**Kick-off memo: four-wheel outdoor security robot**

Integrators want an unmanned patrol vehicle to fit out for one customer's site: solar parks, depots and embankments where guards now walk at night. Wheeled robots on sale lose their view of the fence once the ground slopes sideways. Ours must not.

Volume is 40 a year. It is a mid-priced product: cost matters, but a breakdown on site costs more. We are a small sheet-metal and machining shop, with no budget for moulding or casting tools.

**Ground and driving**
- Patrol along side slopes of 20° with hull and sensors within 5° of plumb.
- Climb a 20° ramp and hold there; mount an 80 mm kerb square on.
- Turn round within 7 m on the level; reach 15 km/h.
- 48 V, 4 kW of drive, four hours on patrol.

**Size**
- Fit a van's load space of 2.5 m long, 1.65 m wide and 1.75 m high. At most 270 kg, for its ramp.

**Watching**
- Colour zoom and thermal cameras that pan 300° and tilt from -20° to +75°, at least 1.25 m above ground, with 1 kg to spare for the integrator's instrument.
- Fixed cameras and lamps all round.
- A forward lidar, 103 mm across, on a single 1/4-20 screw.

**Site**
- Rain, mud, -10 to +40 °C.
- The customer's docking station feeds 58 V, 30 A from behind.

**Safety and service**
- Two stop buttons and a radio stop must cut the drives and apply the brakes. Nothing may restart until someone resets it.
- A wheel must come off on site without opening the hull, and a dead robot must be movable.

The designer's answer:

**What the ground asks**

I size everything at the 270 kg limit: 2,650 N, or 660 N a wheel. For a wheel landing off a kerb I take 2.5 times that, 1.7 kN.

A 20° ramp needs 906 N plus about 75 N of rolling drag. On 295 mm tyres that is 72 N m a wheel. The side slope decides the layout.

**Keeping the hull upright**

A rigid chassis with a levelled camera head is cheapest, but the lidar and fixed cameras would still lean 20°. Levelling struts on a 1,240 mm track would need 1,240 × tan 20° = 451 mm of height difference, with power to hold it.

I hang the hull instead. Two cross-members follow the ground, and the hull swings between them on a lengthwise axis 710 mm up. Two battery modules of 18.5 kg lie on its floor to keep its centre of mass below that axis. Rubber stops end the swing at 27°. Even with all the mass at axis height, the robot tips only at atan(620/710) = 41°.

The price is a weak righting moment. The hull's weight gives by estimate about 3 N m per degree; the leaning wheels take part of that back, and the rest must beat the friction of seals and cables.

**Leaning the wheels too**

Upright hull, tilted wheels: the tyres would run on their shoulders. So each wheel has a lean pivot at the foot of its leg, worked from the hull by a push-pull cable. The knuckle turns 0.74 of the swivel angle; with more, the wheels' weight would cancel the hull's and the pendulum would stand still. The pivot slopes 45°, so on a 20° slope the wheels stay about 20 - 0.74 × 20 × cos 45° = 10° off plumb. I accept that.

A hardened pin in a slot ends the lean at 22° and holds the wheel up if the cable parts.

**Steering through a moving joint**

Skid steering tears turf, so all four legs turn on kingpins. One 400 W servo at each end turns a toothed wheel on the swivel axis, and two tie rods run from there to the legs. A servo on each leg would put four drives out in the mud.

The servo's 47 N m through 87:17 teeth gives 240 N m, rated 220 after losses. A braked tyre dragged round its kingpin at 108 mm needs about 0.9 × 660 × 0.108 = 64 N m, or 128 N m for the two legs of an end, so the drive has plenty. Peak torque is limited to 250 N m, which puts about 250/0.064 = 3.9 kN on the crank pins near straight ahead, and can put more there at full lock. The pins' M10 screws have still to be checked at that load.

Steering and swivel add at the crank. A steep side slope therefore leaves less lock to one side, and a blocked wheel swings the hull. The controller limits the sum of the two angles. As that swing could strike someone, it also stops the servo when the hull moves instead of the wheels. That is to be proved on the first robot.

**Drive and brakes**

A central motor would need shafts through kingpin, lean pivot and arm at every corner. Hub motors need only a cable: 1 kW each, 35 N m rated and 85 N m peak. Each wheel has a 200 mm disc, with a caliper closed by springs and opened by hydraulic pressure. Four brakes of 230 N m hold 4 × 230/0.295 = 3.1 kN, against 906 N on the ramp.

**Legs, arms and pins**

The legs are 70 × 50 × 3 box tube in 6061, bent once by 56°. A landing puts 1.7 kN × 0.545 m = 930 N m into the foot. Beside a weld 6061 loses about half its strength, so the stress in the shin's joint there has yet to be worked out.

The wheel arm is 461 mm long and springs on a bought rubber torsion unit. Its share of the hull, 500 N × 0.461 m = 230 N m, lies between the unit's ratings of 170 N m at 20° and 330 N m at 30°. Plastic bushes take the side loads, so the rubber only springs and damps. Travel is 7° each way, 112 mm in all.

The arm bends most at its root, so there is no weld there: the 45 × 8 tube is shrunk into a socket and pinned. At its mouth, 1.7 kN × 0.361 m over 7.15 cm³ gives 86 MPa, against 240 for unwelded 6061.

The swivel pins are 42CrMo4, 35 mm at the collar. If both brakes of an axle grip, 2 × 230/0.295 × 0.71 = 1,107 N m reaches the pin, or 263 MPa, against a yield of about 650 if it is quenched and tempered. Fatigue at the pins' fillets and at the edge of the arms' sockets must be calculated before release.

**Making forty a year**

- Hull, cross-members and mast: laser-cut 5052, rolled or folded, then welded. Welding pulls bearing seats, so hubs, leg heads and feet are finished afterwards.
- Pivots, knuckles and hub parts: turned or milled from bar and plate.
- Dome, camera hoods and lidar box: printed in PA12, because no mould pays back.
- Side pods: vacuum-formed ASA over a simple former. Their outer screws stand in 10 mm slots so that the sheet can grow.

**Mast, eyes and supply**

Two leaning struts carry a shelf, two tiers of six lamps, a dome with four fixed cameras, and the pan-tilt head. Its worm gears hold position without a brake. An instrument of 1 kg set 100 mm off the tilt axis needs 1 N m of the 1.4 available. Pan stops at 340°, so leads can twist in the hollow shaft without slip rings.

Sixteen lithium iron phosphate cells give 51.2 V × 80 Ah = 4.1 kWh. A two-channel safety relay holds two contactors in series. A stop drops both, the springs close the brakes, and the relay waits for a reset.

**Leads, assembly and service**

Motor cables leave through the hollow axles, plug in on the arm, and run up the leg in clips with free loops at the moving joints. Each lead from the steering bays enters the hull through its own split gland.

Weldments come first, then batteries and servos, steering gear and cross-members, mast and lids, then the legs, arms and wheels, and last the lidar. To take a wheel off, open its caliper by the release screw, then undo two caliper screws, two cable clips, the plug and one axle nut. A release screw on each caliper, a brake socket in each steering bay and two towing eyes help to move a dead robot.

**Check against the brief**

- Van space: met. Length is 2.09 m straight and about 2.2 m at full lock; width 1.38 m and about 1.5 m. Height is 1.545 m, or 1.57 m with the camera hoods tilted up.
- Mass: design figure 210 kg. Adding up the parts comes nearer 240 kg, so the first one must be weighed. Both are under 270 kg.
- Side slope: the 27° swing covers 20°. Staying within 5° of plumb isn't shown: there the hull gives only about 15 N m, and what the wheels take back and the friction must be set against that, then tested.
- Ramp: met on torque, 72 of 85 N m peak, for short climbs only; the rated 35 N m covers about 9°. The brakes hold it if the tyres grip.
- Kerb: the rear wheels are the worse, as weight shifts onto them. At 270 kg they carry 2,650 × 0.75/1.3 = 1,530 N, which takes 1,530 × 0.202 = 309 N m about the edge; their motors and the front wheels' pull give 294. Missed by at least 5% at that limit. At 240 kg it takes at least 275 N m, too close to call. The hub motors must peak at 110 N m, for 294 × 110/85 = 380 N m, and their controllers must supply it; heat, weight, current and room in the hub are still open. Torque and grip are to be tested.
- Turning: with wheels at 21° and 16°, about 6.2 m; met on paper.
- Speed: 275 rpm is 30 km/h; 15 km/h met on paper.
- Drive: 48 V and 4 × 1 kW, met.
- Endurance: 4.1 kWh at an estimated 0.8 kW is five hours; to be tested.
- Cameras: tilt axis at 1.445 m, 1.39 m at full spring travel; pan 340°, tilt -30° to +90°. Met.
- Spare kilogram: met. The torque is there, and each camera's mounting plate has four M5 threads for a bracket that rises between pod and head. Screws close them until then; the pod comes off its shaft to fit the bracket.
- Fixed cameras and lamps: twelve lamps, met; four cameras, 90° apart, close the circle only if each sees more than 90°, which their maker must confirm.
- Lidar screw and docking supply: met, by one 1/4-20 screw and by rear contacts rated 58 V, 30 A.
- Rain, mud and temperature: seals, drains and gaskets are in place; to be tested. How hot the closed hull gets at +40 °C needs a sum first. The cells cannot be charged in frost, so each module has a 100 W heater that the docking station feeds before it charges. From -10 to +5 °C a module takes 18.5 kg × 1 kJ/kg K × 15 K = 278 kJ, or 46 minutes, and by estimate over an hour with the losses; that is to be tested too.
- Stop and reset: met by the circuit, where either button or the radio stop breaks both channels; to be proved on the first robot.
- Wheel change: met. Recovery: it rolls and can be towed, but its steering would stay locked where it stopped, and the rear servo sits under the mast. So each steering bay has a capped socket, reached from above, where a 24 V hand battery releases the servo's brake; the battery isn't in the parts list yet and must be added. With the calipers open, the wheels are then pushed straight by hand, one end at a time. On a slope the other end's wheels must be chocked first, since open calipers hold nothing. Whether the gears yield to a push is to be tested.
- Tooling: met, with one simple former. Cost: not costed; the parts list must be priced before the first order.

One habit needs care: the tyres roll round their kingpins, so the brakes open whenever it steers, and on a slope the motors must hold it. If one fails, the robot could hit someone: on slopes it therefore steers only while driving, and the computer closes the brakes when it rolls faster than set or the wrong way. Both are to be proved on the first robot.

The model that follows still has the hub motors of 85 N m peak. I won't release it until the stronger ones are in.

design.py (build123d, millimetres) builds the pieces and their assembly, and ends with product, the parts list, where each made piece names the folder of its shop programs. Its other words: bodies: what moves as one, the first standing still; joins: how the copies of a body hold; joints: a tree, each at 0 in the pose drawn; stops: copies that meet at the end of a range; loops: pins that close a linkage; couples: gears, screws, belts and cables; rolls: how it runs on the floor; cables: drawn only; order: each copy with the way it comes from, and how far; show: about six seconds of the product at work; along: threaded on before the wire is fixed; bends: pressed aside as the other moves; yearly: how many are made in a year; spec: the ratings, loads, sizes and flows of such a product; drives: what moves each axis; tools: tool points with their payload. Part 1 of 6:

FILE: design.py
"""Four-wheel outdoor security robot on a pendulum chassis. x to its left, the front toward -y, z up."""

import math
from collections import defaultdict, namedtuple
from contextlib import contextmanager

from build123d import *


# ------------------------------------------------------------------ main sizes
TRACK, WHEELBASE, TYRE_R = 1240, 1500, 295
SWIVEL_Z, BEAM_Y, SWIVEL_RANGE = 710, 760, 27  # the hull hangs from this lengthwise axis
KINGPIN_X, KINGPIN_RISE, KINGPIN_TILT = 315, 26, 15
FOOT_Y, FOOT_Z, LEAN_SLOPE, LEAN_RANGE = 205, 360, 45, 22  # the lean axis passes 185 under the tyre's contact, so the tyres' side force helps the hull to right the wheels
STEER_RANGE, KINGPIN_IN, KINGPIN_OUT, SPRING_RANGE = 40, 23, 18, 7  # at the toothed wheel, the leg and the arm
MAST_Y, TILT_Z, PAN_POSE = 60, 1445, -20

# ------------------------------------------------------------------ drawing aids
UP, DOWN = (0, 0, 1), (0, 0, -1)
BASE = (Align.CENTER, Align.CENTER, Align.MIN)
PITCH = {3: 0.5, 4: 0.7, 5: 0.8, 6: 1, 8: 1.25, 10: 1.5, 12: 1.75, 16: 2}
CLEAR = {3: 3.4, 4: 4.5, 5: 5.5, 6: 6.6, 8: 9, 10: 11, 12: 13.5, 16: 16.5}
LEAD_IN = 0.5
FLIP = Rot(180, 0, 0)
Bore = namedtuple("Bore", "at way d depth kind pitch")  # kind: drill, flat, ream, tap (through) or blind tap
Round = namedtuple("Round", "r z radius")  # a filleted inside corner of a turned profile


def sin(degrees):
    return math.sin(math.radians(degrees))


def cos(degrees):
    return math.cos(math.radians(degrees))


def tan(degrees):
    return math.tan(math.radians(degrees))


def polar(radius, angle):
    return radius * cos(angle), radius * sin(angle)


def circle_of(radius, count, start=0):
    return [polar(radius, start + 360 * k / count) for k in range(count)]


def grid(xs, ys):
    return [(x, y) for x in xs for y in ys]


def both(value):
    return value, -value


def frame(origin, z=UP, x=None):
    return Plane(origin, x_dir=x, z_dir=z).location


def point(place, *spot):
    return (place * Pos(*spot)).position


def heading(place, way):
    return point(place, *way) - place.position


def outline(corners):
    """A face through corners (x, y) or (x, y, radius)."""
    face = Face(Wire.make_polygon([c[:2] for c in corners]))
    for x, y, radius in (c for c in corners if len(c) == 3):
        face = face.fillet_2d(radius, [face.vertices().sort_by_distance((x, y, 0))[0]])
    return face if face.normal_at().Z > 0 else -face


def symmetric(right):
    """A face from the corners of its right half."""
    return outline(right + [(-x, *rest) for x, *rest in reversed(right)])


def chamfered(profile):
    """The corners of a turned profile; (r, z, size) is a chamfered one."""
    corners = []
    for k, corner in enumerate(profile):
        if len(corner) == 2 or isinstance(corner, Round):
            corners.append(corner)
            continue
        r, z, size = corner
        for other in (profile[k - 1], profile[(k + 1) % len(profile)]):
            share = size / math.dist((r, z), other[:2])
            corners.append((r + (other[0] - r) * share, z + (other[1] - z) * share))
    return corners


def half_section(profile):
    return Plane.XZ * outline(chamfered(profile))


def sleeve(bore, outside, length, edge=LEAD_IN):
    """The profile of a plain ring."""
    return [(bore / 2, 0, edge), (outside / 2, 0, edge), (outside / 2, length, edge), (bore / 2, length, edge)]


def bores(spots, z, d, depth, kind="drill", way=DOWN, pitch=None):
    return [Bore(Vector(x, y, z), Vector(way), d, depth, kind, pitch or PITCH.get(d)) for x, y in spots]


def bore(at, way, d, depth, kind="drill"):
    return [Bore(Vector(at), Vector(way).normalized(), d, depth, kind, PITCH.get(d))]


def drill(holes):
    """Cuts holes in the part being built. A blind thread has two pitches of core hole and the drill's point under it."""
    cutters = []
    for hole in holes:
        r, above = hole.d / 2, 1.5
        profile = [(0, -above), (r, -above), (r, hole.depth), (0, hole.depth)]
        if hole.kind == "blind tap":
            core, floor = r - hole.pitch / 2, hole.depth + 2 * hole.pitch
            profile[3:] = [(core, hole.depth), (core, floor), (0, floor + core / tan(59))]
        cutters.append(frame(hole.at, hole.way) * Solid.revolve(half_section(profile), 360, Axis.Z))
    add(cutters, mode=Mode.SUBTRACT)


def mouths(part, d, z):
    """The part's round edges of that diameter at that height."""
    return [e for e in part.edges().filter_by(GeomType.CIRCLE) if abs(2 * e.radius - d) < 0.01 and abs(e.arc_center.Z - z) < 0.01]


def under(holes, flip=False):
    """Places at the mouths of holes, z pointing out of them; flip: at their far ends."""
    return [frame(h.at + h.way * h.depth, h.way) if flip else frame(h.at, -h.way) for h in holes]


def folded_section(steps, thickness):
    """The section of bent sheet, in x and y. It starts at the origin along +x with its metal on the left.
    steps: a length, or (angle, inside radius) with a positive angle to the left."""
    here, sides = Location(), ([], [])
    for step in steps:
        if isinstance(step, tuple):
            angle, radius = step
            centre = radius + thickness if angle > 0 else -radius
            middle, end = (here * Pos(0, centre) * Rot(0, 0, turn) * Pos(0, -centre) for turn in (angle / 2, angle))
            for side, y in zip(sides, (0, thickness)):
                side.append(Edge.make_three_point_arc(*(point(p, 0, y) for p in (here, middle, end))))
        else:
            end = here * Pos(step, 0)
            for side, y in zip(sides, (0, thickness)):
                side.append(Edge.make_line(point(here, 0, y), point(end, 0, y)))
        here = end
    return Face(Wire([*sides[0], *sides[1], *(Edge.make_line(p.position, point(p, 0, thickness)) for p in (Location(), here))]))


def gear_outline(module, teeth, backlash):
    """Involute teeth of 20 degrees, one of them on +x."""
    pitch_r = module * teeth / 2
    base_r, tip_r, root_r, corner = pitch_r * cos(20), pitch_r + module, pitch_r - 1.25 * module, (0.25 + 2.6 / teeth) * module

    def half_angle(r):
        pressure = math.acos(min(base_r / r, 1))
        return math.degrees((math.pi * module / 2 - backlash) / (2 * pitch_r) + tan(20) - math.radians(20) - math.tan(pressure) + pressure)

    radii = [root_r + corner + (tip_r - root_r - corner) * k / 4 for k in range(5)]
    foot = half_angle(radii[0]) + math.degrees(corner / root_r)
    flank = [(root_r, foot), (root_r + 0.3 * corner, foot - 0.7 * math.degrees(corner / root_r)), *((r, half_angle(r)) for r in radii)]
    edges = []
    for middle in (360 * k / teeth for k in range(teeth)):
        rise, fall = ([polar(r, middle + side * a) for r, a in flank] for side in (-1, 1))
        edges += [Edge.make_three_point_arc(*side[k:k + 3]) for side in (rise, fall) for k in (0, 2, 4)]
        edges += [Edge.make_line(rise[-1], fall[-1]), Edge.make_line(fall[0], polar(root_r, middle + 360 / teeth - foot))]
    face = Face(Wire(edges))
    return face if face.normal_at().Z > 0 else -face


def make_turned(profile, holes=()):
    with BuildPart() as part:
        revolve(half_section(profile), axis=Axis.Z)
        if holes:
            drill(holes)
    return part.part


# ------------------------------------------------------------------ hull: a welded aluminium tub
HULL_X, HULL_Y, HULL_BOTTOM, HULL_TOP, HULL_CORNER = 195, 720, 270, 617, 160
SIDE_T, BELLY_T, WALL_T, BULKHEAD_T, SIDE_LIP = 2.5, 3, 8, 6, 4
INSIDE_X = HULL_X - SIDE_T
FLOOR_Z = HULL_BOTTOM + BELLY_T
END_PLATE_Z, BULKHEAD_Y = 440, 580  # the bulkhead's inner face
POD_POSTS = grid((*both(130), *both(420)), (548,))
CONTROLLER_Y, CONTROLLER_Z, CONTROLLER_SCREWS = 270, 545, grid(both(60), (0,))
SIDE_SCREWS = [*grid(both(674), (426,)), *grid(both(681), (584,))]
SIDE_HOLES = bores(POD_POSTS + SIDE_SCREWS, SIDE_T, CLEAR[6], SIDE_T) + bores([(y + dy, CONTROLLER_Z) for y in both(CONTROLLER_Y) for dy, _ in CONTROLLER_SCREWS], SIDE_T, CLEAR[5], SIDE_T)


def make_hull_side():
    end, low, corner = HULL_Y + SIDE_LIP, HULL_BOTTOM - SIDE_LIP, HULL_CORNER + SIDE_LIP
    with BuildPart() as side:
        extrude(outline([(-end, HULL_TOP, 3), (-end, low, corner), (end, low, corner), (end, HULL_TOP, 3)]), amount=SIDE_T)
        drill(SIDE_HOLES)
    return side.part


BELLY_RISE, BELLY_BEND = END_PLATE_Z - HULL_BOTTOM - HULL_CORNER, (90, HULL_CORNER - BELLY_T)
BELLY_FOLDS = [BELLY_RISE, BELLY_BEND, 2 * (HULL_Y - HULL_CORNER), BELLY_BEND, BELLY_RISE]
DRAIN_ANGLE, DRAIN_X, BREATHER_Y = 12.5, 170, -470  # the open steering bays drain at the bulkheads' feet, the closed bay by a breather
BELLY_DRAINS = [hole for side in both(1) for across in both(DRAIN_X) for x, y in [polar(1, side * DRAIN_ANGLE)]
                for hole in bore((BELLY_RISE + HULL_CORNER * x, HULL_Y + side * (HULL_Y - HULL_CORNER) + HULL_CORNER * y, across), (-x, -y, 0), 10, BELLY_T + 1)]
BELLY_DRAINS += bore((BELLY_RISE + HULL_CORNER, HULL_Y + BREATHER_Y, 0), (-1, 0, 0), 12.5, BELLY_T)


def make_belly():
    with BuildPart() as belly:
        extrude(folded_section(BELLY_FOLDS, BELLY_T), amount=INSIDE_X, both=True)
        drill(BELLY_DRAINS)
    return belly.part


# End plate and bulkhead: drawn as seen from outside, their inner faces on z = 0.
TOWER_FOOT, TOWER_TOP, TOWER_Z = 75, 40, 812
BEAM_HALF, BUFFER_D, BUFFER_ARM = 41, 34, 130
BUFFER_AT = (BUFFER_ARM * cos(SWIVEL_RANGE) - (BEAM_HALF + BUFFER_D / 2) * sin(SWIVEL_RANGE), SWIVEL_Z - BUFFER_ARM * sin(SWIVEL_RANGE) - (BEAM_HALF + BUFFER_D / 2) * cos(SWIVEL_RANGE))
ANCHOR_X, ANCHOR_DROP, PROBE_R = 14, 85, 35
BUFFERS, ANCHORS = grid(both(BUFFER_AT[0]), BUFFER_AT[1:]), grid(both(ANCHOR_X), (SWIVEL_Z - ANCHOR_DROP,))
LIDAR_BOX_SCREWS, MODULE_SCREWS, RADAR_SCREWS = grid(both(22), (792,)), grid(both(112), (458, 522)), grid(both(62), (490,))
SIDE_LAMP_AT, MODULE_CABLE, WALL_SCREWS = grid(both(162), (486,)), (0, 462), grid(both(143), (565,))  # at the rear, towing eyes take the lamps' holes
STEER_MODULE, STEER_TEETH, PINION_TEETH, STEER_BACKLASH = 2.5, 87, 17, 0.1
SERVO_Z = SWIVEL_Z - STEER_MODULE * (STEER_TEETH + PINION_TEETH) / 2
SERVO_PILOT, SERVO_SCREWS = 60, circle_of(37.5, 4, 45)  # square flange of a size 70 planetary gearbox; the pinion passes its pilot's bore
SEAT_D, SEAT_FILLET = 40, 2  # of the swivel pin
END_PLATE_SEAT = bores([(0, SWIVEL_Z)], WALL_T, SEAT_D, WALL_T, "ream")
END_PLATE_HOLES = (bores(LIDAR_BOX_SCREWS + WALL_SCREWS, WALL_T, 6, WALL_T, "tap") + bores(MODULE_SCREWS + RADAR_SCREWS, WALL_T, 5, WALL_T, "tap")
                   + bores(BUFFERS + ANCHORS, WALL_T, 10.2, WALL_T)
                   + bores([(0, SWIVEL_Z + PROBE_R)], WALL_T, 8, WALL_T, "tap", pitch=1)
                   + bores(SIDE_LAMP_AT, WALL_T, CLEAR[10], WALL_T) + bores([MODULE_CABLE], WALL_T, 22, WALL_T))


def make_end_plate():
    right = [(INSIDE_X, END_PLATE_Z), (INSIDE_X, HULL_TOP), (TOWER_FOOT + 45, HULL_TOP, 20), (TOWER_FOOT, HULL_TOP + 30, 30), (TOWER_TOP, SWIVEL_Z + 50, 60), (TOWER_TOP, TOWER_Z, 8)]
    with BuildPart() as plate:
        extrude(symmetric(right), amount=WALL_T)
        drill(END_PLATE_SEAT + END_PLATE_HOLES)
        chamfer([e for e in mouths(plate, SEAT_D, WALL_T) if e.is_closed], SEAT_FILLET)
    return plate.part


GLAND_D, SMALL_GLAND_D = 20, 16
GLAND_Z, LOW_GLAND_Z, MOTOR_GLAND, HOSE_GLAND, SENSOR_GLAND, MODULE_GLAND = 525, 490, 128, 94, 60, 18  # one for each lead
GLANDS = [*grid(both(MOTOR_GLAND), (GLAND_Z,)), (HOSE_GLAND, LOW_GLAND_Z)]  # the motors' leads, and at the rear the docking contacts'
SMALL_GLANDS = [*grid((*both(HOSE_GLAND), *both(SENSOR_GLAND)), (GLAND_Z,)), *grid((*both(SENSOR_GLAND), *both(MODULE_GLAND)), (LOW_GLAND_Z,)), (-HOSE_GLAND, LOW_GLAND_Z)]  # the last for the steering brake's socket
FRAME_T, FRAME_RIM, GASKET_T, GASKET_GAP = 8, 24, 2.5, 1.6
SEAM_T, SEAM_GAP, LAND_D = 1.5, 1, 7  # gaskets of printed housings: lands round the screws stop the foam at 33% squeeze
BULKHEAD_LOW = HULL_BOTTOM + HULL_CORNER - math.sqrt(BELLY_BEND[1] ** 2 - (BULKHEAD_Y + BULKHEAD_T - HULL_Y + HULL_CORNER) ** 2)
BULKHEAD_SEATS = bores([(0, SWIVEL_Z)], BULKHEAD_T, 25.05, BULKHEAD_T, "ream") + bores([(0, SERVO_Z)], BULKHEAD_T, SERVO_PILOT + 0.05, BULKHEAD_T, "ream")
CASE_SCREWS, TAPPING_PILOT = [(0, 94), *[(side * x, z) for x, z in ((86, 52), (113, -53), (47, -160)) for side in both(1)]], 3.4  # of the gear case, from the swivel axis
SERVO_TAPS = bores([(x, SERVO_Z + z) for x, z in SERVO_SCREWS], BULKHEAD_T, 5, BULKHEAD_T, "tap")
CASE_HOLES = bores([(x, SWIVEL_Z + z) for x, z in CASE_SCREWS], BULKHEAD_T, CLEAR[4], BULKHEAD_T)
CASE_BACK = [(121, SWIVEL_Z + 30, 20), (45, SWIVEL_Z + 102, 40)]  # the bulkhead's head is the back of the gear case
GLAND_HOLES = [h for spots, d in ((GLANDS, GLAND_D), (SMALL_GLANDS, SMALL_GLAND_D)) for h in bores(spots, BULKHEAD_T, d, BULKHEAD_T, "tap", pitch=1.5)]
BULKHEAD_POCKET, BULKHEAD_POCKET_DEPTH, BULKHEAD_POCKETS = (80, 80, 10), 3.5, grid((*both(44), *both(132)), (332, 420))  # under the glands it only keeps the water out


def make_bulkhead():
    shoulder = HULL_TOP + FRAME_T
    right = [(INSIDE_X, BULKHEAD_LOW), (INSIDE_X, shoulder), (CASE_BACK[0][0], shoulder, 3), *CASE_BACK]
    with BuildPart() as plate:
        extrude(symmetric(right), amount=BULKHEAD_T)
        with BuildSketch(Plane.XY.offset(BULKHEAD_T)):
            with Locations(*BULKHEAD_POCKETS):
                RectangleRounded(*BULKHEAD_POCKET)
        extrude(amount=-BULKHEAD_POCKET_DEPTH, mode=Mode.SUBTRACT)
        drill(BULKHEAD_SEATS + SERVO_TAPS + CASE_HOLES + GLAND_HOLES)
    return plate.part


DECK_SEAM, DECK_EDGE, LID_T, DECK_T = 150, 13, 2.5, 6
DECK_Z = HULL_TOP + FRAME_T + GASKET_GAP
DECK_SCREW_X, DECK_END = HULL_X - DECK_EDGE, BULKHEAD_Y - DECK_EDGE
LID_SCREWS, DECK_SCREWS = (grid(both(DECK_SCREW_X), [front + (rear - front) * k / spans for k in range(spans + 1)]) + grid(both(60), (front, rear))
                           for front, rear, spans in ((-DECK_END, DECK_SEAM - DECK_EDGE, 6), (DECK_SEAM + DECK_EDGE, DECK_END, 3)))
FRAME_HOLES = bores(LID_SCREWS + DECK_SCREWS, FRAME_T, 6, FRAME_T, "tap")


def frame_face():
    """The rim round the hull's two openings."""
    x, y = HULL_X - FRAME_RIM, BULKHEAD_Y - FRAME_RIM
    windows = [outline([(-x, a, 8), (x, a, 8), (x, b, 8), (-x, b, 8)]).outer_wire() for a, b in ((-y, DECK_SEAM - FRAME_RIM), (DECK_SEAM + FRAME_RIM, y))]
    return Face(Wire.make_rect(2 * HULL_X, 2 * BULKHEAD_Y), windows)


def make_top_frame():
    with BuildPart() as rim:
        extrude(frame_face(), amount=FRAME_T, dir=UP)
        drill(FRAME_HOLES)
    return rim.part


def make_deck_gasket():
    with BuildPart() as gasket:
        extrude(frame_face(), amount=GASKET_T, dir=UP)
        drill(bores(LID_SCREWS + DECK_SCREWS, GASKET_T, 13, GASKET_T))
    return gasket.part


RAIL_X, RAIL_W, RAIL_H, RAIL_L = 106, 16, 12, 1000
MODULE_Y, MODULE_SCREW_Y, BRAKE_UNIT_Y = 208, 125, 490
RAIL_SCREW_YS = [y + dy for y in both(MODULE_Y) for dy in both(MODULE_SCREW_Y)]
RAIL_HOLES = bores(grid((0,), (*RAIL_SCREW_YS, BRAKE_UNIT_Y)), RAIL_H / 2, 6, RAIL_H, "tap")


def make_floor_rail():
    with BuildPart() as rail:
        Box(RAIL_W, RAIL_L, RAIL_H)
        drill(RAIL_HOLES)
    return rail.part


HUMP_Y, HUMP_W, HUMP_L, HUMP_H, HUMP_FLANGE = -265, 210, 340, 60, 4
HUMP_SCREWS = grid(both(HUMP_W / 2 - 9), both(HUMP_L / 2 - 40))
HUMP_HOLE = 4.2  # wide of its M3 screws, for the scatter of a long print
STOP_HOLE, LID_STOP_AT = 22.3, (-135, -50)  # hole of a 22 mm button
LID_HOLES = (bores(LID_SCREWS, LID_T, CLEAR[6], LID_T) + bores([(x, HUMP_Y + y) for x, y in HUMP_SCREWS], LID_T, 3, LID_T, "tap")
             + bores([LID_STOP_AT], LID_T, STOP_HOLE, LID_T) + bores([(0, HUMP_Y)], LID_T, CLEAR[10], LID_T))


def deck_face(front, rear):
    return outline([(-HULL_X, front, 4), (HULL_X, front, 4), (HULL_X, rear, 4), (-HULL_X, rear, 4)])


def make_front_lid():
    with BuildPart() as lid:
        extrude(deck_face(1 - BULKHEAD_Y, DECK_SEAM - 0.5), amount=LID_T)
        drill(LID_HOLES)
    return lid.part


def make_deck_hump():
    """The radome over the satellite antenna, with a scoop in its nose and one in each side."""
    wall, slope = 3, 22
    with BuildPart() as hump:
        with BuildSketch():
            RectangleRounded(HUMP_W, HUMP_L, 24)
        extrude(amount=HUMP_FLANGE)
        for inset, mode in ((0, Mode.ADD), (wall, Mode.SUBTRACT)):
            width, length = HUMP_W - 36 - 2 * inset, HUMP_L - 12 - 2 * inset
            with BuildPart(mode=mode) as shell:
                for z, less in ((0, 0), (HUMP_H - inset, slope)):
                    with BuildSketch(Plane.XY.offset(z)):
                        RectangleRounded(width - less, length - 3 * less, 22 - inset)
                loft()
                fillet(shell.faces().sort_by(Axis.Z)[-1].edges(), 10 - inset)
                with Locations((0, -HUMP_L / 2, 32)):
                    Box(96 + 2 * inset, 90 + 2 * inset, 24 + 2 * inset, mode=Mode.SUBTRACT)
                with Locations(*[(x, 20, 32) for x in both(HUMP_W / 2)]):
                    Box(84 + 2 * inset, 110 + 2 * inset, 24 + 2 * inset, mode=Mode.SUBTRACT)
        drill(bores(HUMP_SCREWS, HUMP_FLANGE, HUMP_HOLE, HUMP_FLANGE))
    return hump.part


# Side pod: x along the hull, y the height, z outward. Its inner face is the forming tool's.
POD_DEPTH, POD_SHEET, POD_WALL, POD_EDGE, POD_GAP = 31, 3, 2.75, 6, 1  # the legs swing clear of it
POD_TIP, POD_FACE, POD_KEEL = 655, 535, 380
POD_TOP, POD_SHOULDER, POD_CHIN, POD_CREASE, POD_BOTTOM = 613, 599, 510, 503, 426
POD_SLOT_L = 10  # the outer screws stand in slots under their washers and are only nipped up, so the pod is free to grow and shrink
POD_HOLES, POD_SLOTS = bores(sorted(POD_POSTS)[1:-1], POD_DEPTH + POD_WALL, CLEAR[6], POD_WALL + 1), (min(POD_POSTS), max(POD_POSTS))


def pod_body(grown, below=0):
    """The faceted shape inside the pod, grown by that much."""
    facets = [[(0, POD_CREASE, POD_DEPTH), (POD_FACE, POD_CREASE, POD_DEPTH), (0, POD_SHOULDER, POD_DEPTH)],
              [(0, POD_TOP, 0), (POD_TIP, POD_TOP, 0), (0, POD_SHOULDER, POD_DEPTH)],
              [(0, POD_BOTTOM, 0), (POD_KEEL, POD_BOTTOM, 0), (0, POD_CREASE, POD_DEPTH)]]
    for side in both(1):
        facets += [[(side * POD_TIP, POD_TOP, 0), (side * POD_TIP, POD_CHIN, 0), (side * POD_FACE, POD_CREASE, POD_DEPTH)],
                   [(side * POD_TIP, POD_CHIN, 0), (side * POD_KEEL, POD_BOTTOM, 0), (side * POD_FACE, POD_CREASE + 12, POD_DEPTH)]]
    with BuildPart() as body:
        with Locations((0, POD_CHIN, -12)):
            Box(3 * POD_TIP, POD_TIP, 2 * POD_DEPTH, align=BASE)
        for a, b, c in ([Vector(p) for p in facet] for facet in facets):
            normal = (b - a).cross(c - a).normalized()
            split(bisect_by=Plane(a, z_dir=normal if normal.Z > 0 else -normal).offset(grown), keep=Keep.BOTTOM)
        fillet([e for e in body.edges() if e.center().Z > -11], POD_EDGE + grown)
        split(bisect_by=Plane.XY.offset(-below), keep=Keep.TOP)
    return body.part


def make_side_pod():
    outer, inner = pod_body(POD_WALL, -POD_GAP), pod_body(0, 2)
    with BuildPart() as pod:
        add(outer)
        add(inner, mode=Mode.SUBTRACT)
        drill(POD_HOLES)
        with BuildSketch(Plane.XY.offset(POD_DEPTH)):
            with Locations(*POD_SLOTS):
                SlotOverall(POD_SLOT_L, CLEAR[6])
        extrude(amount=POD_WALL + 1, both=True, mode=Mode.SUBTRACT)
    return pod.part


# Front module: drawn like the end plate, z outward from it.
MODULE_W, MODULE_H, MODULE_DEPTH, MODULE_Z, MODULE_FOOT = 256, 135, 70, 470, 5
STRIP_W, STRIP_H, STRIP_T, STRIP_Z = 170, 12, 6, 434


def make_front_module():
    wall = 3
    with BuildPart() as module:
        with BuildSketch():
            with Locations((0, MODULE_Z)):
                RectangleRounded(MODULE_W, MODULE_H, 8)
        extrude(amount=MODULE_DEPTH)
        fillet(module.faces().sort_by(Axis.Z)[-1].edges(), 5)
        with BuildSketch():
            with Locations((0, MODULE_Z)):
                RectangleRounded(MODULE_W - 2 * wall, MODULE_H - 2 * wall, 8 - wall)
        extrude(amount=MODULE_DEPTH - wall, mode=Mode.SUBTRACT)
        with Locations(*MODULE_SCREWS):
            Cylinder(8, MODULE_DEPTH - wall, align=BASE)
        with Locations((0, STRIP_Z, MODULE_DEPTH - STRIP_T - 2)):
            Box(STRIP_W + 6, STRIP_H + 6, STRIP_T, align=BASE)
            with Locations((0, 0, 3)):
                Box(STRIP_W + 0.4, STRIP_H + 0.4, STRIP_T, align=BASE, mode=Mode.SUBTRACT)
        drill(bores(MODULE_SCREWS, MODULE_DEPTH, 11, MODULE_DEPTH - MODULE_FOOT) + bores(MODULE_SCREWS, MODULE_FOOT, CLEAR[5], MODULE_FOOT)
              + bores([(0, STRIP_Z)], MODULE_DEPTH, 6, STRIP_T + 3))
    return module.part


# Lidar box: eight-sided, its origin on top under the lidar; it slips over the end plate's tower.
LIDAR_Z, LIDAR_BOX_W, LIDAR_BOX_L, LIDAR_BOX_H, LIDAR_BOX_CORNER, LIDAR_BOX_TOP, LIDAR_WEB = 868, 150, 124, 112, 30, 6, 6
LIDAR_PLUG = (0, 40)
LIDAR_SIDE = frame((LIDAR_BOX_W / 2, 0, 0), (1, 0, 0), (0, 1, 0))  # the left face, which carries a cover with a rubber cap
HATCH_T, HATCH_HALF, HATCH_TOP, HATCH_STEP, HATCH_LOW, HATCH_CAP_D, HATCH_CAP_AT = 2, 30, -9, -66, -108, 20, (16, -88)
HATCH_SCREWS, HATCH_BOSS = grid(both(22), (-17, -58)), 12
COWL_W, COWL_END, COWL_STEP, COWL_TOP, COWL_HEM, COWL_SKIRT = 88, 158, 94, -30, -54, -60  # its tail roofs the steering crank, and steps up over the gear case


def make_lidar_box():
    wall = 3
    swing = SWIVEL_Z - LIDAR_Z + BEAM_HALF / cos(SWIVEL_RANGE) + 4  # the cross-member swings under its nose
    with BuildPart() as box:
        for inset, top, mode in ((0, 0, Mode.ADD), (wall, LIDAR_BOX_TOP, Mode.SUBTRACT)):
            with BuildPart(mode=mode) as body:
                with BuildSketch(Plane.XY.offset(-top)) as plan:
                    Rectangle(LIDAR_BOX_W - 2 * inset, LIDAR_BOX_L - 2 * inset)
                    chamfer(plan.vertices(), LIDAR_BOX_CORNER - 0.6 * inset)
                extrude(amount=top - LIDAR_BOX_H)
                chamfer(body.faces().sort_by(Axis.Z)[-1].edges(), 6 - inset)
        for inset, mode in ((0, Mode.ADD), (wall, Mode.SUBTRACT)):
            start, end, top, hem = LIDAR_BOX_L / 2, COWL_END - inset, COWL_TOP - inset, COWL_HEM - inset
            side_view = [(start, top), (end, top, 6 - inset), (end, hem), (COWL_STEP + inset, hem), (COWL_STEP - 8 + inset, COWL_SKIRT), (start, COWL_SKIRT)]
            extrude(Plane.YZ * outline(side_view), amount=COWL_W / 2 - inset, both=True, mode=mode)
        with Locations(*[(x, -LIDAR_WEB / 2, -LIDAR_BOX_H) for x in both(LIDAR_BOX_W / 4 + 4)]):
            Box(LIDAR_BOX_W / 2 - 12, LIDAR_WEB, LIDAR_BOX_H - LIDAR_BOX_TOP + 1, align=BASE)
        rim = LIDAR_BOX_W / 2 + 1
        relief = [(0, swing), (rim, swing + rim * tan(SWIVEL_RANGE)), (rim, -LIDAR_BOX_H - 1), (-rim, -LIDAR_BOX_H - 1), (-rim, swing + rim * tan(SWIVEL_RANGE))]
        extrude(Plane.XZ * outline(relief), amount=LIDAR_BOX_L, mode=Mode.SUBTRACT)
        with Locations(*[LIDAR_SIDE * Pos(y, z, -HATCH_BOSS) for y, z in HATCH_SCREWS]):
            Cylinder(4, HATCH_BOSS - 1, align=BASE)
        openings = [(spot, 2.3, HATCH_BOSS - 2) for spot in HATCH_SCREWS] + [(HATCH_CAP_AT, HATCH_CAP_D, wall), ((HATCH_CAP_AT[0], -38), 26, wall)]  # the last for a finger
        drill([h for spot, d, depth in openings for h in bore(point(LIDAR_SIDE, *spot), (-1, 0, 0), d, depth)])
        drill(bores([(0, 0)], 0, 6.8, LIDAR_BOX_TOP) + bores([LIDAR_PLUG], 0, 16, LIDAR_BOX_TOP))  # for the lidar's 1/4-20 foot and its plug
        for x, z in LIDAR_BOX_SCREWS:
            drill(bore((x, -LIDAR_BOX_L / 2, z - LIDAR_Z), (0, 1, 0), 13, wall + 1) + bore((x, -LIDAR_WEB, z - LIDAR_Z), (0, 1, 0), CLEAR[6], LIDAR_WEB))
    return box.part


def make_lidar_cover():
    corners = [(-HATCH_HALF, HATCH_TOP), (-HATCH_HALF, HATCH_STEP), (2, HATCH_STEP), (2, HATCH_LOW), (HATCH_HALF, HATCH_LOW), (HATCH_HALF, HATCH_TOP)]
    with BuildPart() as cover:
        extrude(outline([(*corner, 4) for corner in corners]), amount=HATCH_T)
        drill(bores(HATCH_SCREWS, HATCH_T, CLEAR[3], HATCH_T) + bores([HATCH_CAP_AT], HATCH_T, HATCH_CAP_D, HATCH_T))
    return cover.part


BEACON_BOX_AT, BEACON_BOX = (181, 538), (114, 140, 78)
BEACON_AT, BOX_STOP_AT, BEACON_BOX_SCREWS, BEACON_BOX_FOOT = (17, 30), (-25, -34), [(-46, 24), (1, -56)], 4
BOX_WALL = 3


def make_beacon_box():
    width, length, height = BEACON_BOX
    with BuildPart() as box:
        with BuildSketch():
            RectangleRounded(width, length, 12)
        extrude(amount=height)
        fillet(box.faces().sort_by(Axis.Z)[-1].edges(), 6)
        with BuildSketch(Plane.XY.offset(BOX_WALL)):
            RectangleRounded(width - 2 * BOX_WALL, length - 2 * BOX_WALL, 12 - BOX_WALL)
        extrude(amount=height - 2 * BOX_WALL, mode=Mode.SUBTRACT)
        x, y = HULL_X - BEACON_BOX_AT[0] - BOX_WALL, BULKHEAD_Y - BEACON_BOX_AT[1] - BOX_WALL
        opening = [(BOX_WALL - width / 2, BOX_WALL - length / 2, 9), (x, BOX_WALL - length / 2), (x, y), (BOX_WALL - width / 2, y)]
        extrude(outline(opening), amount=BOX_WALL, mode=Mode.SUBTRACT)  # open over the deck, floored where it overhangs
        with Locations(*BEACON_BOX_SCREWS):
            Cylinder(8, height - BOX_WALL, align=BASE)
        drill(bores(BEACON_BOX_SCREWS, height, 11, height - BEACON_BOX_FOOT) + bores(BEACON_BOX_SCREWS, BEACON_BOX_FOOT, CLEAR[5], BEACON_BOX_FOOT)
              + bores([BEACON_AT], height, CLEAR[10], BOX_WALL) + bores([BOX_STOP_AT], height, STOP_HOLE, BOX_WALL))
    return box.part


# ------------------------------------------------------------------ inside the hull
CELL_W, CELL_T, CELL_H, CELLS, MODULE_BASE, MODULE_L = 174, 48, 165, 8, 4, 400
CLAMP_T, CLAMP_L, CLAMP_H, CLAMP_TOE, CLAMP_WEB, CLAMP_LIP = 2, 280, 184, 118, 92, 48  # a Z on each side of a battery module, short of its terminals; the last three from its middle
CLAMP_FOLDS = [CLAMP_TOE - CLAMP_WEB - CLAMP_T, (90, CLAMP_T), CLAMP_H - 4 * CLAMP_T, (-90, CLAMP_T), CLAMP_WEB - CLAMP_LIP - 2 * CLAMP_T]
MOUNT_X, MOUNT_Y, MOUNT_H = 65, 308, 20
CLAMP_HOLES = [h for x, y, reach in ((RAIL_X, CLAMP_T, MODULE_SCREW_Y), (MOUNT_X, CLAMP_H, MOUNT_Y - MODULE_Y)) for z in both(reach) for h in bore((CLAMP_TOE - x, y, z), (0, -1, 0), CLEAR[6], CLAMP_T)]
CLAMP_HOLES += [h for z in both(66) for h in bore((CLAMP_TOE - CLAMP_WEB + CLAMP_T, CLAMP_H / 2, z), (-1, 0, 0), 110, 2 * CLAMP_T)]  # air for the cells


def make_battery_clamp():
    """Holds a module down and carries the tray."""
    with BuildPart() as clamp:
        extrude(folded_section(CLAMP_FOLDS, CLAMP_T), amount=CLAMP_L / 2, both=True)
        drill(CLAMP_HOLES)
    return clamp.part


TRAY_T, TRAY_HALF, TRAY_L, TRAY_RIM = 2, 138, 660, 18
TRAY_Z = FLOOR_Z + RAIL_H + MODULE_BASE + CLAMP_H + MOUNT_H
TRAY_FOLDS = [TRAY_RIM - 2 * TRAY_T, (90, TRAY_T), 2 * (TRAY_HALF - 2 * TRAY_T), (90, TRAY_T), TRAY_RIM - 2 * TRAY_T]
TRAY_PLACE = frame((-TRAY_HALF, 0, TRAY_Z + TRAY_RIM), (0, -1, 0), DOWN)
UNITS = {  # the bought units on the tray: their size, their rows of sockets and where they stand
    "Navigation computer": ((120, 170, 60), 2, [(-66, -200)]), "Video computer": ((110, 110, 55), 2, [(66, -230)]),
    "Radio router": ((100, 80, 35), 2, [(66, -120)]), "Inertial unit": ((44, 44, 22), 2, [(-8, 0)]),
    "Converter 24 V": ((96, 110, 40), 2, [(-84, -40)]), "Converter 12 V": ((80, 80, 35), 2, [(-84, 75)]),
    "Battery manager": ((80, 130, 25), 2, [(-84, 205)]), "Contactor": ((54, 54, 62), 2, [(100, 100), (100, 175)]),
    "Main fuse": ((40, 76, 34), 2, [(100, 255)]), "Power bar": ((48, 152, 36), 7, [(10, 190)]),
    "CAN hub": ((48, 152, 28), 7, [(44, 2)]), "Safety relay": ((48, 110, 50), 5, [(104, -2)])}


def unit_screws(size):
    return grid((0,), both(size[1] / 2 - 10))


def through_tray(spots, d, kind="drill"):
    return [h for x, y in spots for h in bore(point(TRAY_PLACE.inverse(), x, y, TRAY_Z + TRAY_T), (1, 0, 0), d, TRAY_T, kind)]


TRAY_HOLES = (through_tray(grid(both(MOUNT_X), both(MOUNT_Y)), CLEAR[6])
              + through_tray([(x + dx, y + dy) for size, _, spots in UNITS.values() for x, y in spots for dx, dy in unit_screws(size)], CLEAR[4]))


def make_tray():
    with BuildPart() as tray:
        extrude(folded_section(TRAY_FOLDS, TRAY_T), amount=TRAY_L / 2, both=True)
        drill(TRAY_HOLES)
    return tray.part


# ------------------------------------------------------------------ bearing cartridge, shared by swivels and lean pivots
# From the open end: lip seal on its ring, two 32007 taper roller bearings back to back, tab washer, slotted nut, cap.
TAPER, TAPER_CUP, SEAT_PRESS, BALL_PRESS = (35, 62, 18), 14, 0.04, 0.02  # outer rings in aluminium: P7 where the play is set, N7 for deep-groove bearings
TAPER_SEAT = TAPER[1] - SEAT_PRESS
CARTRIDGE_L, TAPER_1, TAPER_2, CARTRIDGE_WAIST, SEAL_D, PIN_END = 90, 9, 55, 55, 50, 84
CARTRIDGE_BORE = [(TAPER_SEAT / 2, CARTRIDGE_L, 1), (TAPER_SEAT / 2, TAPER_2), (CARTRIDGE_WAIST / 2, TAPER_2), (CARTRIDGE_WAIST / 2, TAPER_1 + TAPER[2]), (TAPER_SEAT / 2, TAPER_1 + TAPER[2]), (TAPER_SEAT / 2, 0, 1)]
PIN_THREAD = (TAPER[0], 1.5, PIN_END, TAPER_2 + TAPER[2] - 2)  # diameter, pitch, from, to
PIN_COLLAR, PIN_FILLET = 1, 3.5
PIN_NOSE = [(SEAL_D / 2, PIN_COLLAR, LEAD_IN), Round(TAPER[0] / 2, PIN_COLLAR, PIN_FILLET), (TAPER[0] / 2, PIN_END, 1.2), (0, PIN_END)]
SEAL_RING = [(TAPER[0] / 2 + 0.02, PIN_COLLAR, PIN_FILLET), (SEAL_D / 2, PIN_COLLAR, LEAD_IN), (SEAL_D / 2, TAPER_1, 1), (TAPER[0] / 2 + 0.02, TAPER_1, LEAD_IN)]
BEARING_NUT, TAB_T, TAB_SLOT_W, TAB_SLOT_FLOOR = (TAPER[0], 52, 8), 1.25, 6, 14.5  # DIN 981 nut KM7 and DIN 5406 washer MB7
TAB_SLOT_END = TAPER_2 + TAPER[2] - 1
CAP_SPIGOT, CAP_R, CAP_D, CAP_H = 6, TAPER_SEAT / 2 + 0.04, 67, 12
PIVOT_CAP = [(0, 0), (TAPER_SEAT / 2 - 3, 0), (TAPER_SEAT / 2 - 3, -CAP_SPIGOT), (CAP_R, -CAP_SPIGOT, LEAD_IN), (CAP_R, 0), (CAP_D / 2, 0), (CAP_D / 2, CAP_H, 7), (10, CAP_H), (10, CAP_H - 3), (0, CAP_H - 3)]
CAP_JACK = bores([(0, 0)], CAP_H - 3, 6, CAP_H - 3, "tap")  # a long screw in place of the short one that closes it jacks the cap off the pin's end


def tab_slot():
    """For the tab washer's tongue, in the nose of the pin being built."""
    with BuildSketch(Plane.YZ.offset(TAB_SLOT_FLOOR)) as slot:
        with Locations((0, PIN_END)):
            SlotCenterToCenter(2 * (PIN_END - TAB_SLOT_END), TAB_SLOT_W, rotation=90)
    extrude(slot.sketch, amount=TAB_SLOT_W, mode=Mode.SUBTRACT)


def make_seal_ring():
    with BuildPart() as ring:
        revolve(half_section(SEAL_RING), axis=Axis.Z)
    return ring.part


def make_pivot_cap():
    with BuildPart() as cap:
        revolve(half_section(PIVOT_CAP), axis=Axis.Z)
        drill(CAP_JACK)
    return cap.part


# ------------------------------------------------------------------ cross-member: a welded box, drawn about the swivel axis
BEAM_W, BEAM_PLATE_T, BEAM_STRIP_T, BEAM_CURVE, HUB_D, HUB_GAP = 66, 4, 3, 400, 75, 5
YOKE_BACK, YOKE_NOSE, YOKE_HALF, YOKE_WALL = 60, 35, 58, 15
YOKE_ROOT = (KINGPIN_X - YOKE_BACK * cos(KINGPIN_TILT), KINGPIN_RISE - YOKE_BACK * sin(KINGPIN_TILT))
BEAM_END_HALF = (YOKE_ROOT[1] + BEAM_HALF) / cos(KINGPIN_TILT)
BEAM_LOW_END, BEAM_HIGH_END = ((YOKE_ROOT[0] - s * sin(KINGPIN_TILT), YOKE_ROOT[1] + s * cos(KINGPIN_TILT)) for s in (-BEAM_END_HALF, BEAM_END_HALF))
BEAM_KNEE = BEAM_HIGH_END[0] - (BEAM_HIGH_END[1] - BEAM_HALF) / tan(KINGPIN_TILT)
BEAM_TANGENT = BEAM_CURVE * tan(KINGPIN_TILT / 2)
BEAM_RAMP = (BEAM_HIGH_END[1] - BEAM_HALF) / sin(KINGPIN_TILT) - BEAM_TANGENT
BEAM_TOP_FOLDS = [BEAM_RAMP, (KINGPIN_TILT, BEAM_CURVE), 2 * (BEAM_KNEE - BEAM_TANGENT), (KINGPIN_TILT, BEAM_CURVE), BEAM_RAMP]
BEAM_STRIP_W = BEAM_W - 2 * BEAM_PLATE_T
BEAM_BOTTOM_L = 2 * (BEAM_LOW_END[0] - BEAM_STRIP_T * tan(KINGPIN_TILT))


def make_beam_plate():
    right = [BEAM_LOW_END, BEAM_HIGH_END, (BEAM_KNEE, BEAM_HALF, BEAM_CURVE)]
    with BuildPart() as plate:
        extrude(symmetric(right), amount=BEAM_PLATE_T)
        drill(bores([(0, 0)], BEAM_PLATE_T, HUB_D + 0.3, BEAM_PLATE_T))
    return plate.part


def make_beam_top():
    with BuildPart() as strip:
        extrude(folded_section(BEAM_TOP_FOLDS, BEAM_STRIP_T), amount=BEAM_STRIP_W / 2, both=True)
    return strip.part


def make_beam_bottom():
    with BuildPart() as strip:
        Box(BEAM_BOTTOM_L, BEAM_STRIP_W, BEAM_STRIP_T, align=BASE)
        drill(bores(grid(both(190), (0,)), BEAM_STRIP_T, 6, BEAM_STRIP_T))  # vents and drains
    return strip.part


BEAM_HUB = [(HUB_D / 2, 0, LEAD_IN), (HUB_D / 2, CARTRIDGE_L, 2), *CARTRIDGE_BORE]
NIPPLE_HOLE = bore((0, HUB_D / 2, CARTRIDGE_L - 12), (0, -1, 0), 6, (HUB_D - TAPER_SEAT) / 2 + 0.5, "tap")


def make_beam_hub():
    with BuildPart() as hub:
        revolve(half_section(BEAM_HUB), axis=Axis.Z)
        drill(NIPPLE_HOLE)
    return hub.part


YOKE_HOLES = bores([(0, 0)], YOKE_HALF, CLEAR[16], 2 * YOKE_HALF)


def make_yoke():
    """A slice of channel with rounded lugs; z is the kingpin."""
    with BuildPart() as yoke:
        with BuildSketch():
            Circle(YOKE_NOSE)
            Rectangle(YOKE_BACK, 2 * YOKE_NOSE, align=(Align.MAX, Align.CENTER))
        extrude(amount=YOKE_HALF, both=True)
        with Locations((YOKE_WALL - YOKE_BACK, 0)):
            Box(2 * YOKE_BACK, 3 * YOKE_NOSE, 2 * (YOKE_HALF - YOKE_WALL), align=(Align.MIN, Align.CENTER, Align.CENTER), mode=Mode.SUBTRACT)
        drill(YOKE_HOLES)
    return yoke.part


POST_W, POST_T, POST_X, POST_REACH, SHEATH_THREAD = 40, 20, 255, 34, 18
POST_L, POST_HOLES = POST_REACH + 17, bores([(POST_REACH, 0)], POST_T / 2, SHEATH_THREAD + 0.5, POST_T)


def make_cable_post():
    """A lean cable's rod and guide pass through it before the eye is screwed on; two nuts hold the sheath's end, and set the wheel upright."""
    with BuildPart() as post:
        Box(POST_L, POST_W, POST_T, align=(Align.MIN, Align.CENTER, Align.CENTER))
        drill(POST_HOLES)
    return post.part


STOP_POST_D, STOP_POST_L = 24, 24
STOP_POST = sleeve(10.2, STOP_POST_D, STOP_POST_L)


def make_stop_post():
    """Bolted to the end plate, it carries a rubber stop or the eye of a lean cable."""
    with BuildPart() as post:
        revolve(half_section(STOP_POST), axis=Axis.Z)
    return post.part


# ------------------------------------------------------------------ swivel pin and steering gear
# Along the swivel axis, outward from the cartridge's open end.
WALL_FACE, BULKHEAD_FACE = -HUB_GAP, BULKHEAD_Y + BULKHEAD_T - HULL_Y - HUB_GAP
BALL_6006, BALL_CORNER, WHEEL_GAP, WHEEL_L, WHEEL_FACE, WHEEL_HUB, WHEEL_WAIST = (30, 55, 13), 1, 5, 56, 18, 70, 50  # the tie rods pull between the hub's two bearings
PIN_SHOULDER, PIN_TAIL = BULKHEAD_FACE + WHEEL_GAP + WHEEL_L, BULKHEAD_FACE - BULKHEAD_T + 1
NUT_THREAD, NUT_RELIEF = (20, 1), 9.2  # of a KMK4 nut, and the radius of its relief
SWIVEL_PIN = [(0, PIN_TAIL - 15), (10, PIN_TAIL - 15, 1), (10, PIN_TAIL - 2.5), (NUT_RELIEF, PIN_TAIL - 2.5), (NUT_RELIEF, PIN_TAIL), (12.5, PIN_TAIL, LEAD_IN), (12.5, BULKHEAD_FACE + 1),
              (BALL_6006[0] / 2, BULKHEAD_FACE + 1, LEAD_IN), Round(BALL_6006[0] / 2, PIN_SHOULDER, BALL_CORNER), (17.5, PIN_SHOULDER), (SEAT_D / 2 - 0.5, WALL_FACE - WALL_T - 2),
              (SEAT_D / 2 + 0.025, WALL_FACE - WALL_T), Round(SEAT_D / 2 + 0.025, WALL_FACE, SEAT_FILLET), (SEAL_D / 2, WALL_FACE, LEAD_IN), *PIN_NOSE]
SWIVEL_TAIL_THREAD = (*NUT_THREAD, PIN_TAIL - 15, PIN_TAIL - 2.5)


def make_swivel_pin():
    with BuildPart() as pin:
        revolve(half_section(SWIVEL_PIN), axis=Axis.Z)
        tab_slot()
    return pin.part


WHEEL_SPACER, BEARING_SPACER = (sleeve(BALL_6006[0] + 0.2, 36, length) for length in (WHEEL_GAP, WHEEL_L - 2 * BALL_6006[2]))


def make_wheel_spacer():
    with BuildPart() as spacer:
        revolve(half_section(WHEEL_SPACER), axis=Axis.Z)
    return spacer.part


def make_bearing_spacer():
    with BuildPart() as spacer:
        revolve(half_section(BEARING_SPACER), axis=Axis.Z)
    return spacer.part


# The tie rods' pins stand over the swivel axis, so the linkage takes out the steer that leaning causes. Their narrow spread gives nearly Ackermann's angles,
# 21 degrees inside the bend and 16 outside, and turns both legs almost alike when the cross-member swings; the lean levers' sweep takes out part of the rest.
CRANK_R, CRANK_SPREAD = 64, 14
CRANK_PINS = [polar(CRANK_R, a) for a in both(CRANK_SPREAD)]
STEER_TIP, STEER_ROOT = STEER_MODULE * (STEER_TEETH + 2) / 2, STEER_MODULE * (STEER_TEETH - 2.5) / 2
CASE_SEAL, CRANK_FACE, SECTOR_TEETH = (150, 170, 12), 34, 24  # the crank is a drum that stands out of the gear case through a lip seal
CASE_SEAT = CASE_SEAL[1] + 0.2  # the seal is bedded in elastic polyurethane adhesive, since the nylon case grows away from it in the heat
WHEEL_SEAT = BALL_6006[1] - BALL_PRESS

TOOTHED_WHEEL = [(WHEEL_SEAT / 2, 0, LEAD_IN), (STEER_TIP, 0), (STEER_TIP, WHEEL_FACE), (CASE_SEAL[0] / 2, WHEEL_FACE), (CASE_SEAL[0] / 2, CRANK_FACE, 1.5), (WHEEL_HUB / 2, CRANK_FACE),
                 (WHEEL_HUB / 2, WHEEL_L, LEAD_IN), (WHEEL_SEAT / 2, WHEEL_L, LEAD_IN),
                 (WHEEL_SEAT / 2, WHEEL_L - BALL_6006[2]), (WHEEL_WAIST / 2, WHEEL_L - BALL_6006[2]), (WHEEL_WAIST / 2, BALL_6006[2]), (WHEEL_SEAT / 2, BALL_6006[2])]
TOOTHED_WHEEL_HOLES = bores(CRANK_PINS, CRANK_FACE, 10, 17, "blind tap")
WHEEL_POCKET_R, WHEEL_POCKET_W, WHEEL_POCKET_FROM, WHEEL_POCKET_DEPTH = 52, 34, 48, 29  # in its back, inside the case


def wheel_sector():
    """The outline that keeps only the teeth which the steering uses; they lie toward -x."""
    drum, edge = CASE_SEAL[0] / 2 + 1, 180 - 180 * SECTOR_TEETH / STEER_TEETH
    half = [polar(drum, edge - math.degrees(math.acos(drum / STEER_ROOT))), (*polar(STEER_ROOT, edge), 10.5), polar(2 * STEER_TIP, edge)]
    with BuildSketch() as sector:
        add(outline(half + [(x, -y, *rest) for x, y, *rest in reversed(half)]))
        Circle(STEER_TIP + 3, mode=Mode.INTERSECT)
        Circle(drum)
    return sector.sketch


def arc_slot(radius, width, start, end):
    with BuildSketch() as slot:
        SlotArc(Edge.make_circle(radius, start_angle=start, end_angle=end), width)
    return slot.sketch


def wheel_pocket():
    return arc_slot(WHEEL_POCKET_R, WHEEL_POCKET_W, WHEEL_POCKET_FROM, 360 - WHEEL_POCKET_FROM)


def make_toothed_wheel():
    sector, pocket = wheel_sector(), wheel_pocket()
    with BuildPart() as wheel:
        revolve(half_section(TOOTHED_WHEEL), axis=Axis.Z)
        extrude(sector, amount=WHEEL_L, dir=UP, mode=Mode.INTERSECT)
        extrude(gear_outline(STEER_MODULE, STEER_TEETH, STEER_BACKLASH), amount=WHEEL_L, mode=Mode.INTERSECT)
        extrude(pocket, amount=WHEEL_POCKET_DEPTH, dir=UP, mode=Mode.SUBTRACT)
        drill(TOOTHED_WHEEL_HOLES)
    return wheel.part


SERVO_SHAFT, SERVO_KEY, PINION_HUB, PINION_FACE, PINION_GAP = 16, 5, 12, 22, 3  # the teeth lie next to the gearbox, the hub beyond them
PINION_L, PINION_TIP, PINION_KEYWAY = PINION_HUB + PINION_FACE, STEER_MODULE * (PINION_TEETH + 2) / 2, SERVO_SHAFT / 2 + 2.3
STEERING_PINION = [(SERVO_SHAFT / 2 + 0.01, 0, LEAD_IN), (PINION_TIP, 0), (PINION_TIP, PINION_FACE), (17, PINION_FACE), (17, PINION_L, LEAD_IN), (SERVO_SHAFT / 2 + 0.01, PINION_L, LEAD_IN)]
PINION_SCREW_Z = PINION_FACE + PINION_HUB / 2
PINION_HOLES = bore((17, 0, PINION_SCREW_Z), (-1, 0, 0), 5, 17 - PINION_KEYWAY, "tap")


def make_steering_pinion():
    with BuildPart() as pinion:
        revolve(half_section(STEERING_PINION), axis=Axis.Z)
        extrude(gear_outline(STEER_MODULE, PINION_TEETH, STEER_BACKLASH), amount=PINION_L, mode=Mode.INTERSECT)
        Box(PINION_KEYWAY, SERVO_KEY, PINION_L, align=(Align.MIN, Align.CENTER, Align.MIN), mode=Mode.SUBTRACT)
        drill(PINION_HOLES)
    return pinion.part


# Gear case: drawn about the swivel axis as seen from outside, z = 0 on the bulkhead.
CASE_ROOM, CASE_WALL, CASE_FLANGE, CASE_FOOT = [(30, -172, 30), (114, -36, 60), (114, 14, 20), (40, 86, 80)], 3, 6.5, 5
CASE_DEPTH, CASE_TOP = WHEEL_GAP + WHEEL_FACE + 2, WHEEL_GAP + CRANK_FACE - 0.5


def case_plan(grown):
    return Face(symmetric(CASE_ROOM).outer_wire().offset_2d(grown))


def case_flange():
    with BuildSketch() as flange:
        add(case_plan(CASE_FLANGE))
        with Locations(*CASE_SCREWS):
            Circle(CASE_FLANGE)
        add(symmetric(CASE_ROOM), mode=Mode.SUBTRACT)
    return flange.sketch


def make_pinion_guard():
    """The closed case round pinion and toothed wheel, packed with grease. With the tie rods off it slides along the swivel pin for fresh grease."""
    flange, pinion, dome = case_flange(), (0, SERVO_Z - SWIVEL_Z), PINION_GAP + PINION_L + 2
    with BuildPart() as case:
        extrude(case_plan(CASE_WALL), amount=CASE_DEPTH + CASE_WALL, dir=UP)
        fillet(case.faces().sort_by(Axis.Z)[-1].edges(), CASE_WALL)
        extrude(flange, amount=CASE_FOOT, dir=UP)
        Cylinder(CASE_SEAL[1] / 2 + CASE_WALL + 0.5, CASE_TOP, align=BASE)
        with Locations(pinion):
            Cylinder(PINION_TIP + 2 + CASE_WALL, dome + CASE_WALL, align=BASE)
            Cylinder(PINION_TIP + 2, dome, align=BASE, mode=Mode.SUBTRACT)
        with Locations(*CASE_SCREWS):
            Cylinder(CASE_FLANGE, 18, align=BASE)
        extrude(symmetric(CASE_ROOM), amount=CASE_DEPTH, mode=Mode.SUBTRACT)
        split(bisect_by=Plane.XY.offset(SEAM_GAP), keep=Keep.TOP)
        with Locations(*CASE_SCREWS):
            Cylinder(LAND_D / 2, SEAM_GAP, align=BASE)
        drill(bores(CASE_SCREWS, 0, TAPPING_PILOT, 14, way=UP) + bores([(0, 0)], CASE_TOP, CASE_SEAT, CASE_SEAL[2]) + bores([(0, 0)], CASE_TOP, CASE_SEAL[1] - 8, CASE_TOP))
        chamfer(mouths(case, CASE_SEAT, CASE_TOP), 1)
    return case.part


def make_case_gasket():
    flange = case_flange()
    with BuildPart() as gasket:
        extrude(flange, amount=SEAM_T, dir=UP)
        drill(bores(CASE_SCREWS, SEAM_T, LAND_D + 0.4, SEAM_T))
    return gasket.part


BALL_W, BALL_SPACER_L = 14, 6
BALL_SPACER = [(5.1, 0, 0.3), (11, 0), (11, 2), (7.5, BALL_SPACER_L), (5.1, BALL_SPACER_L, 0.3)]
ANCHOR_EYE = STOP_POST_L + BALL_SPACER_L + BALL_W / 2


def make_ball_spacer():
    with BuildPart() as spacer:
        revolve(half_section(BALL_SPACER), axis=Axis.Z)
    return spacer.part


# ------------------------------------------------------------------ leg: the front left one; its plane holds the kingpin and the foot
SWIVEL = frame((0, -HULL_Y - HUB_GAP, SWIVEL_Z), (0, -1, 0), (1, 0, 0))
KINGPIN = Vector(KINGPIN_X, -BEAM_Y, SWIVEL_Z + KINGPIN_RISE)
KINGPIN_WAY = Vector(-sin(KINGPIN_TILT), 0, cos(KINGPIN_TILT))
FOOT_AT, LEAN_WAY = Vector(TRACK / 2, -FOOT_Y, FOOT_Z), Vector(0, cos(LEAN_SLOPE), sin(LEAN_SLOPE))
LEG_DROP = (KINGPIN - FOOT_AT).dot(KINGPIN_WAY)
LEG_RUN = FOOT_AT - KINGPIN + KINGPIN_WAY * LEG_DROP
LEG = frame(KINGPIN, KINGPIN_WAY, LEG_RUN)
LEG_H, LEG_W, LEG_WALL, LEG_CORNER, LEG_R, LEG_BEND = 70, 50, 3, 5, 210, 56
HEAD_R, HEAD_HALF, HEAD_FACE, FOOT_R, FOOT_FACE = 31, 41, 48, 38, 46
LEG_THIGH = LEG_RUN.length - LEG_DROP / tan(LEG_BEND) - LEG_R * tan(LEG_BEND / 2) - HEAD_FACE
LEG_ARC = LEG_R * math.radians(LEG_BEND)
LEG_SHIN = LEG_DROP / sin(LEG_BEND) - LEG_R * tan(LEG_BEND / 2) - FOOT_FACE
LEG_L = LEG_THIGH + LEG_ARC + LEG_SHIN


def along_leg(s):
    """The place s along the leg tube from its head: x along it, y inboard."""
    turn = math.degrees(min(max(s - LEG_THIGH, 0), LEG_ARC) / LEG_R)
    return Pos(min(s, LEG_THIGH), 0, -LEG_R) * Rot(0, turn, 0) * Pos(max(s - LEG_THIGH - LEG_ARC, 0), 0, LEG_R)


def leg_path(start, end):
    spots = [along_leg(s).position for s in (start, LEG_THIGH, LEG_THIGH + LEG_ARC / 2, LEG_THIGH + LEG_ARC, end)]
    return Wire([Edge.make_line(*spots[:2]), Edge.make_three_point_arc(*spots[1:4]), Edge.make_line(*spots[3:])])


LEG_SCREW_S, LEG_SCREW_DROP, CLIP_S = (30, 125, 290, 450, 680), 16, (120, 290, 400)
GUARD_TAPS, SPARE_TAPS = ([h for s in LEG_SCREW_S for h in bore(point(along_leg(s), 0, side * LEG_W / 2, -LEG_SCREW_DROP), (0, -side, 0), 3, LEG_WALL, "tap")] for side in both(-1))
CLIP_SEATS = [along_leg(s) * frame((0, 0, -LEG_H / 2), DOWN, (0, -1, 0)) for s in CLIP_S]
LEG_DRAINS = [h for y in both(16) for h in bore(point(along_leg(LEG_L - 9), 0, y, -LEG_H / 2), heading(along_leg(LEG_L), UP), 6, LEG_WALL)]  # at the shin's lowest corner
LEG_HOLES = GUARD_TAPS + SPARE_TAPS + LEG_DRAINS + [h for seat in CLIP_SEATS for h in bore(seat.position, heading(seat, DOWN), 3, LEG_WALL + 0.5, "tap")]  # one tube serves both hands


def make_leg_tube():
    with BuildPart() as tube:
        with BuildSketch(Plane.YZ):
            RectangleRounded(LEG_W, LEG_H, LEG_CORNER)
            RectangleRounded(LEG_W - 2 * LEG_WALL, LEG_H - 2 * LEG_WALL, LEG_CORNER - LEG_WALL, mode=Mode.SUBTRACT)
        sweep(path=leg_path(0, LEG_L))
        drill(LEG_HOLES)
    return tube.part


GUARD_T, GUARD_W, GUARD_END, GUARD_SLOT, GUARD_SLOT_END = 1.5, 64, 8, 7, 36


def leg_band(start, end, width):
    """A band that follows the leg, in x and y."""
    steps = [LEG_THIGH - start, (-LEG_BEND, LEG_R - width / 2), end - LEG_THIGH - LEG_ARC]
    return Pos(start, -width / 2) * folded_section(steps, width)


def make_leg_guard():
    """The bright, slotted plate on the leg's outer side."""
    with BuildPart() as guard:
        extrude(leg_band(GUARD_END, LEG_L - GUARD_END, GUARD_W), amount=GUARD_T, dir=UP)
        fillet(guard.edges().filter_by(Axis.Z).sort_by(Axis.X)[:2], 16)
        fillet(guard.edges().filter_by(Axis.Z).sort_by(Axis.X)[-2:], 4)
        extrude(leg_band(GUARD_SLOT_END, LEG_L - GUARD_SLOT_END, GUARD_SLOT), amount=GUARD_T, dir=UP, mode=Mode.SUBTRACT)
        drill(bores([(h.at.X, h.at.Z) for h in GUARD_TAPS], GUARD_T, CLEAR[3], GUARD_T))
    return guard.part


KINGPIN_TAPER, KINGPIN_CUP, KINGPIN_SEAL, HEAD_WAIST = (25, 47, 15), 11.5, (37, 47, 4), 41  # two 32005 taper roller bearings back to back, greased behind lip seals
HEAD_SEAT, HEAD_SHOULDER = KINGPIN_TAPER[1] - SEAT_PRESS, HEAD_HALF - KINGPIN_SEAL[2] - KINGPIN_TAPER[2]
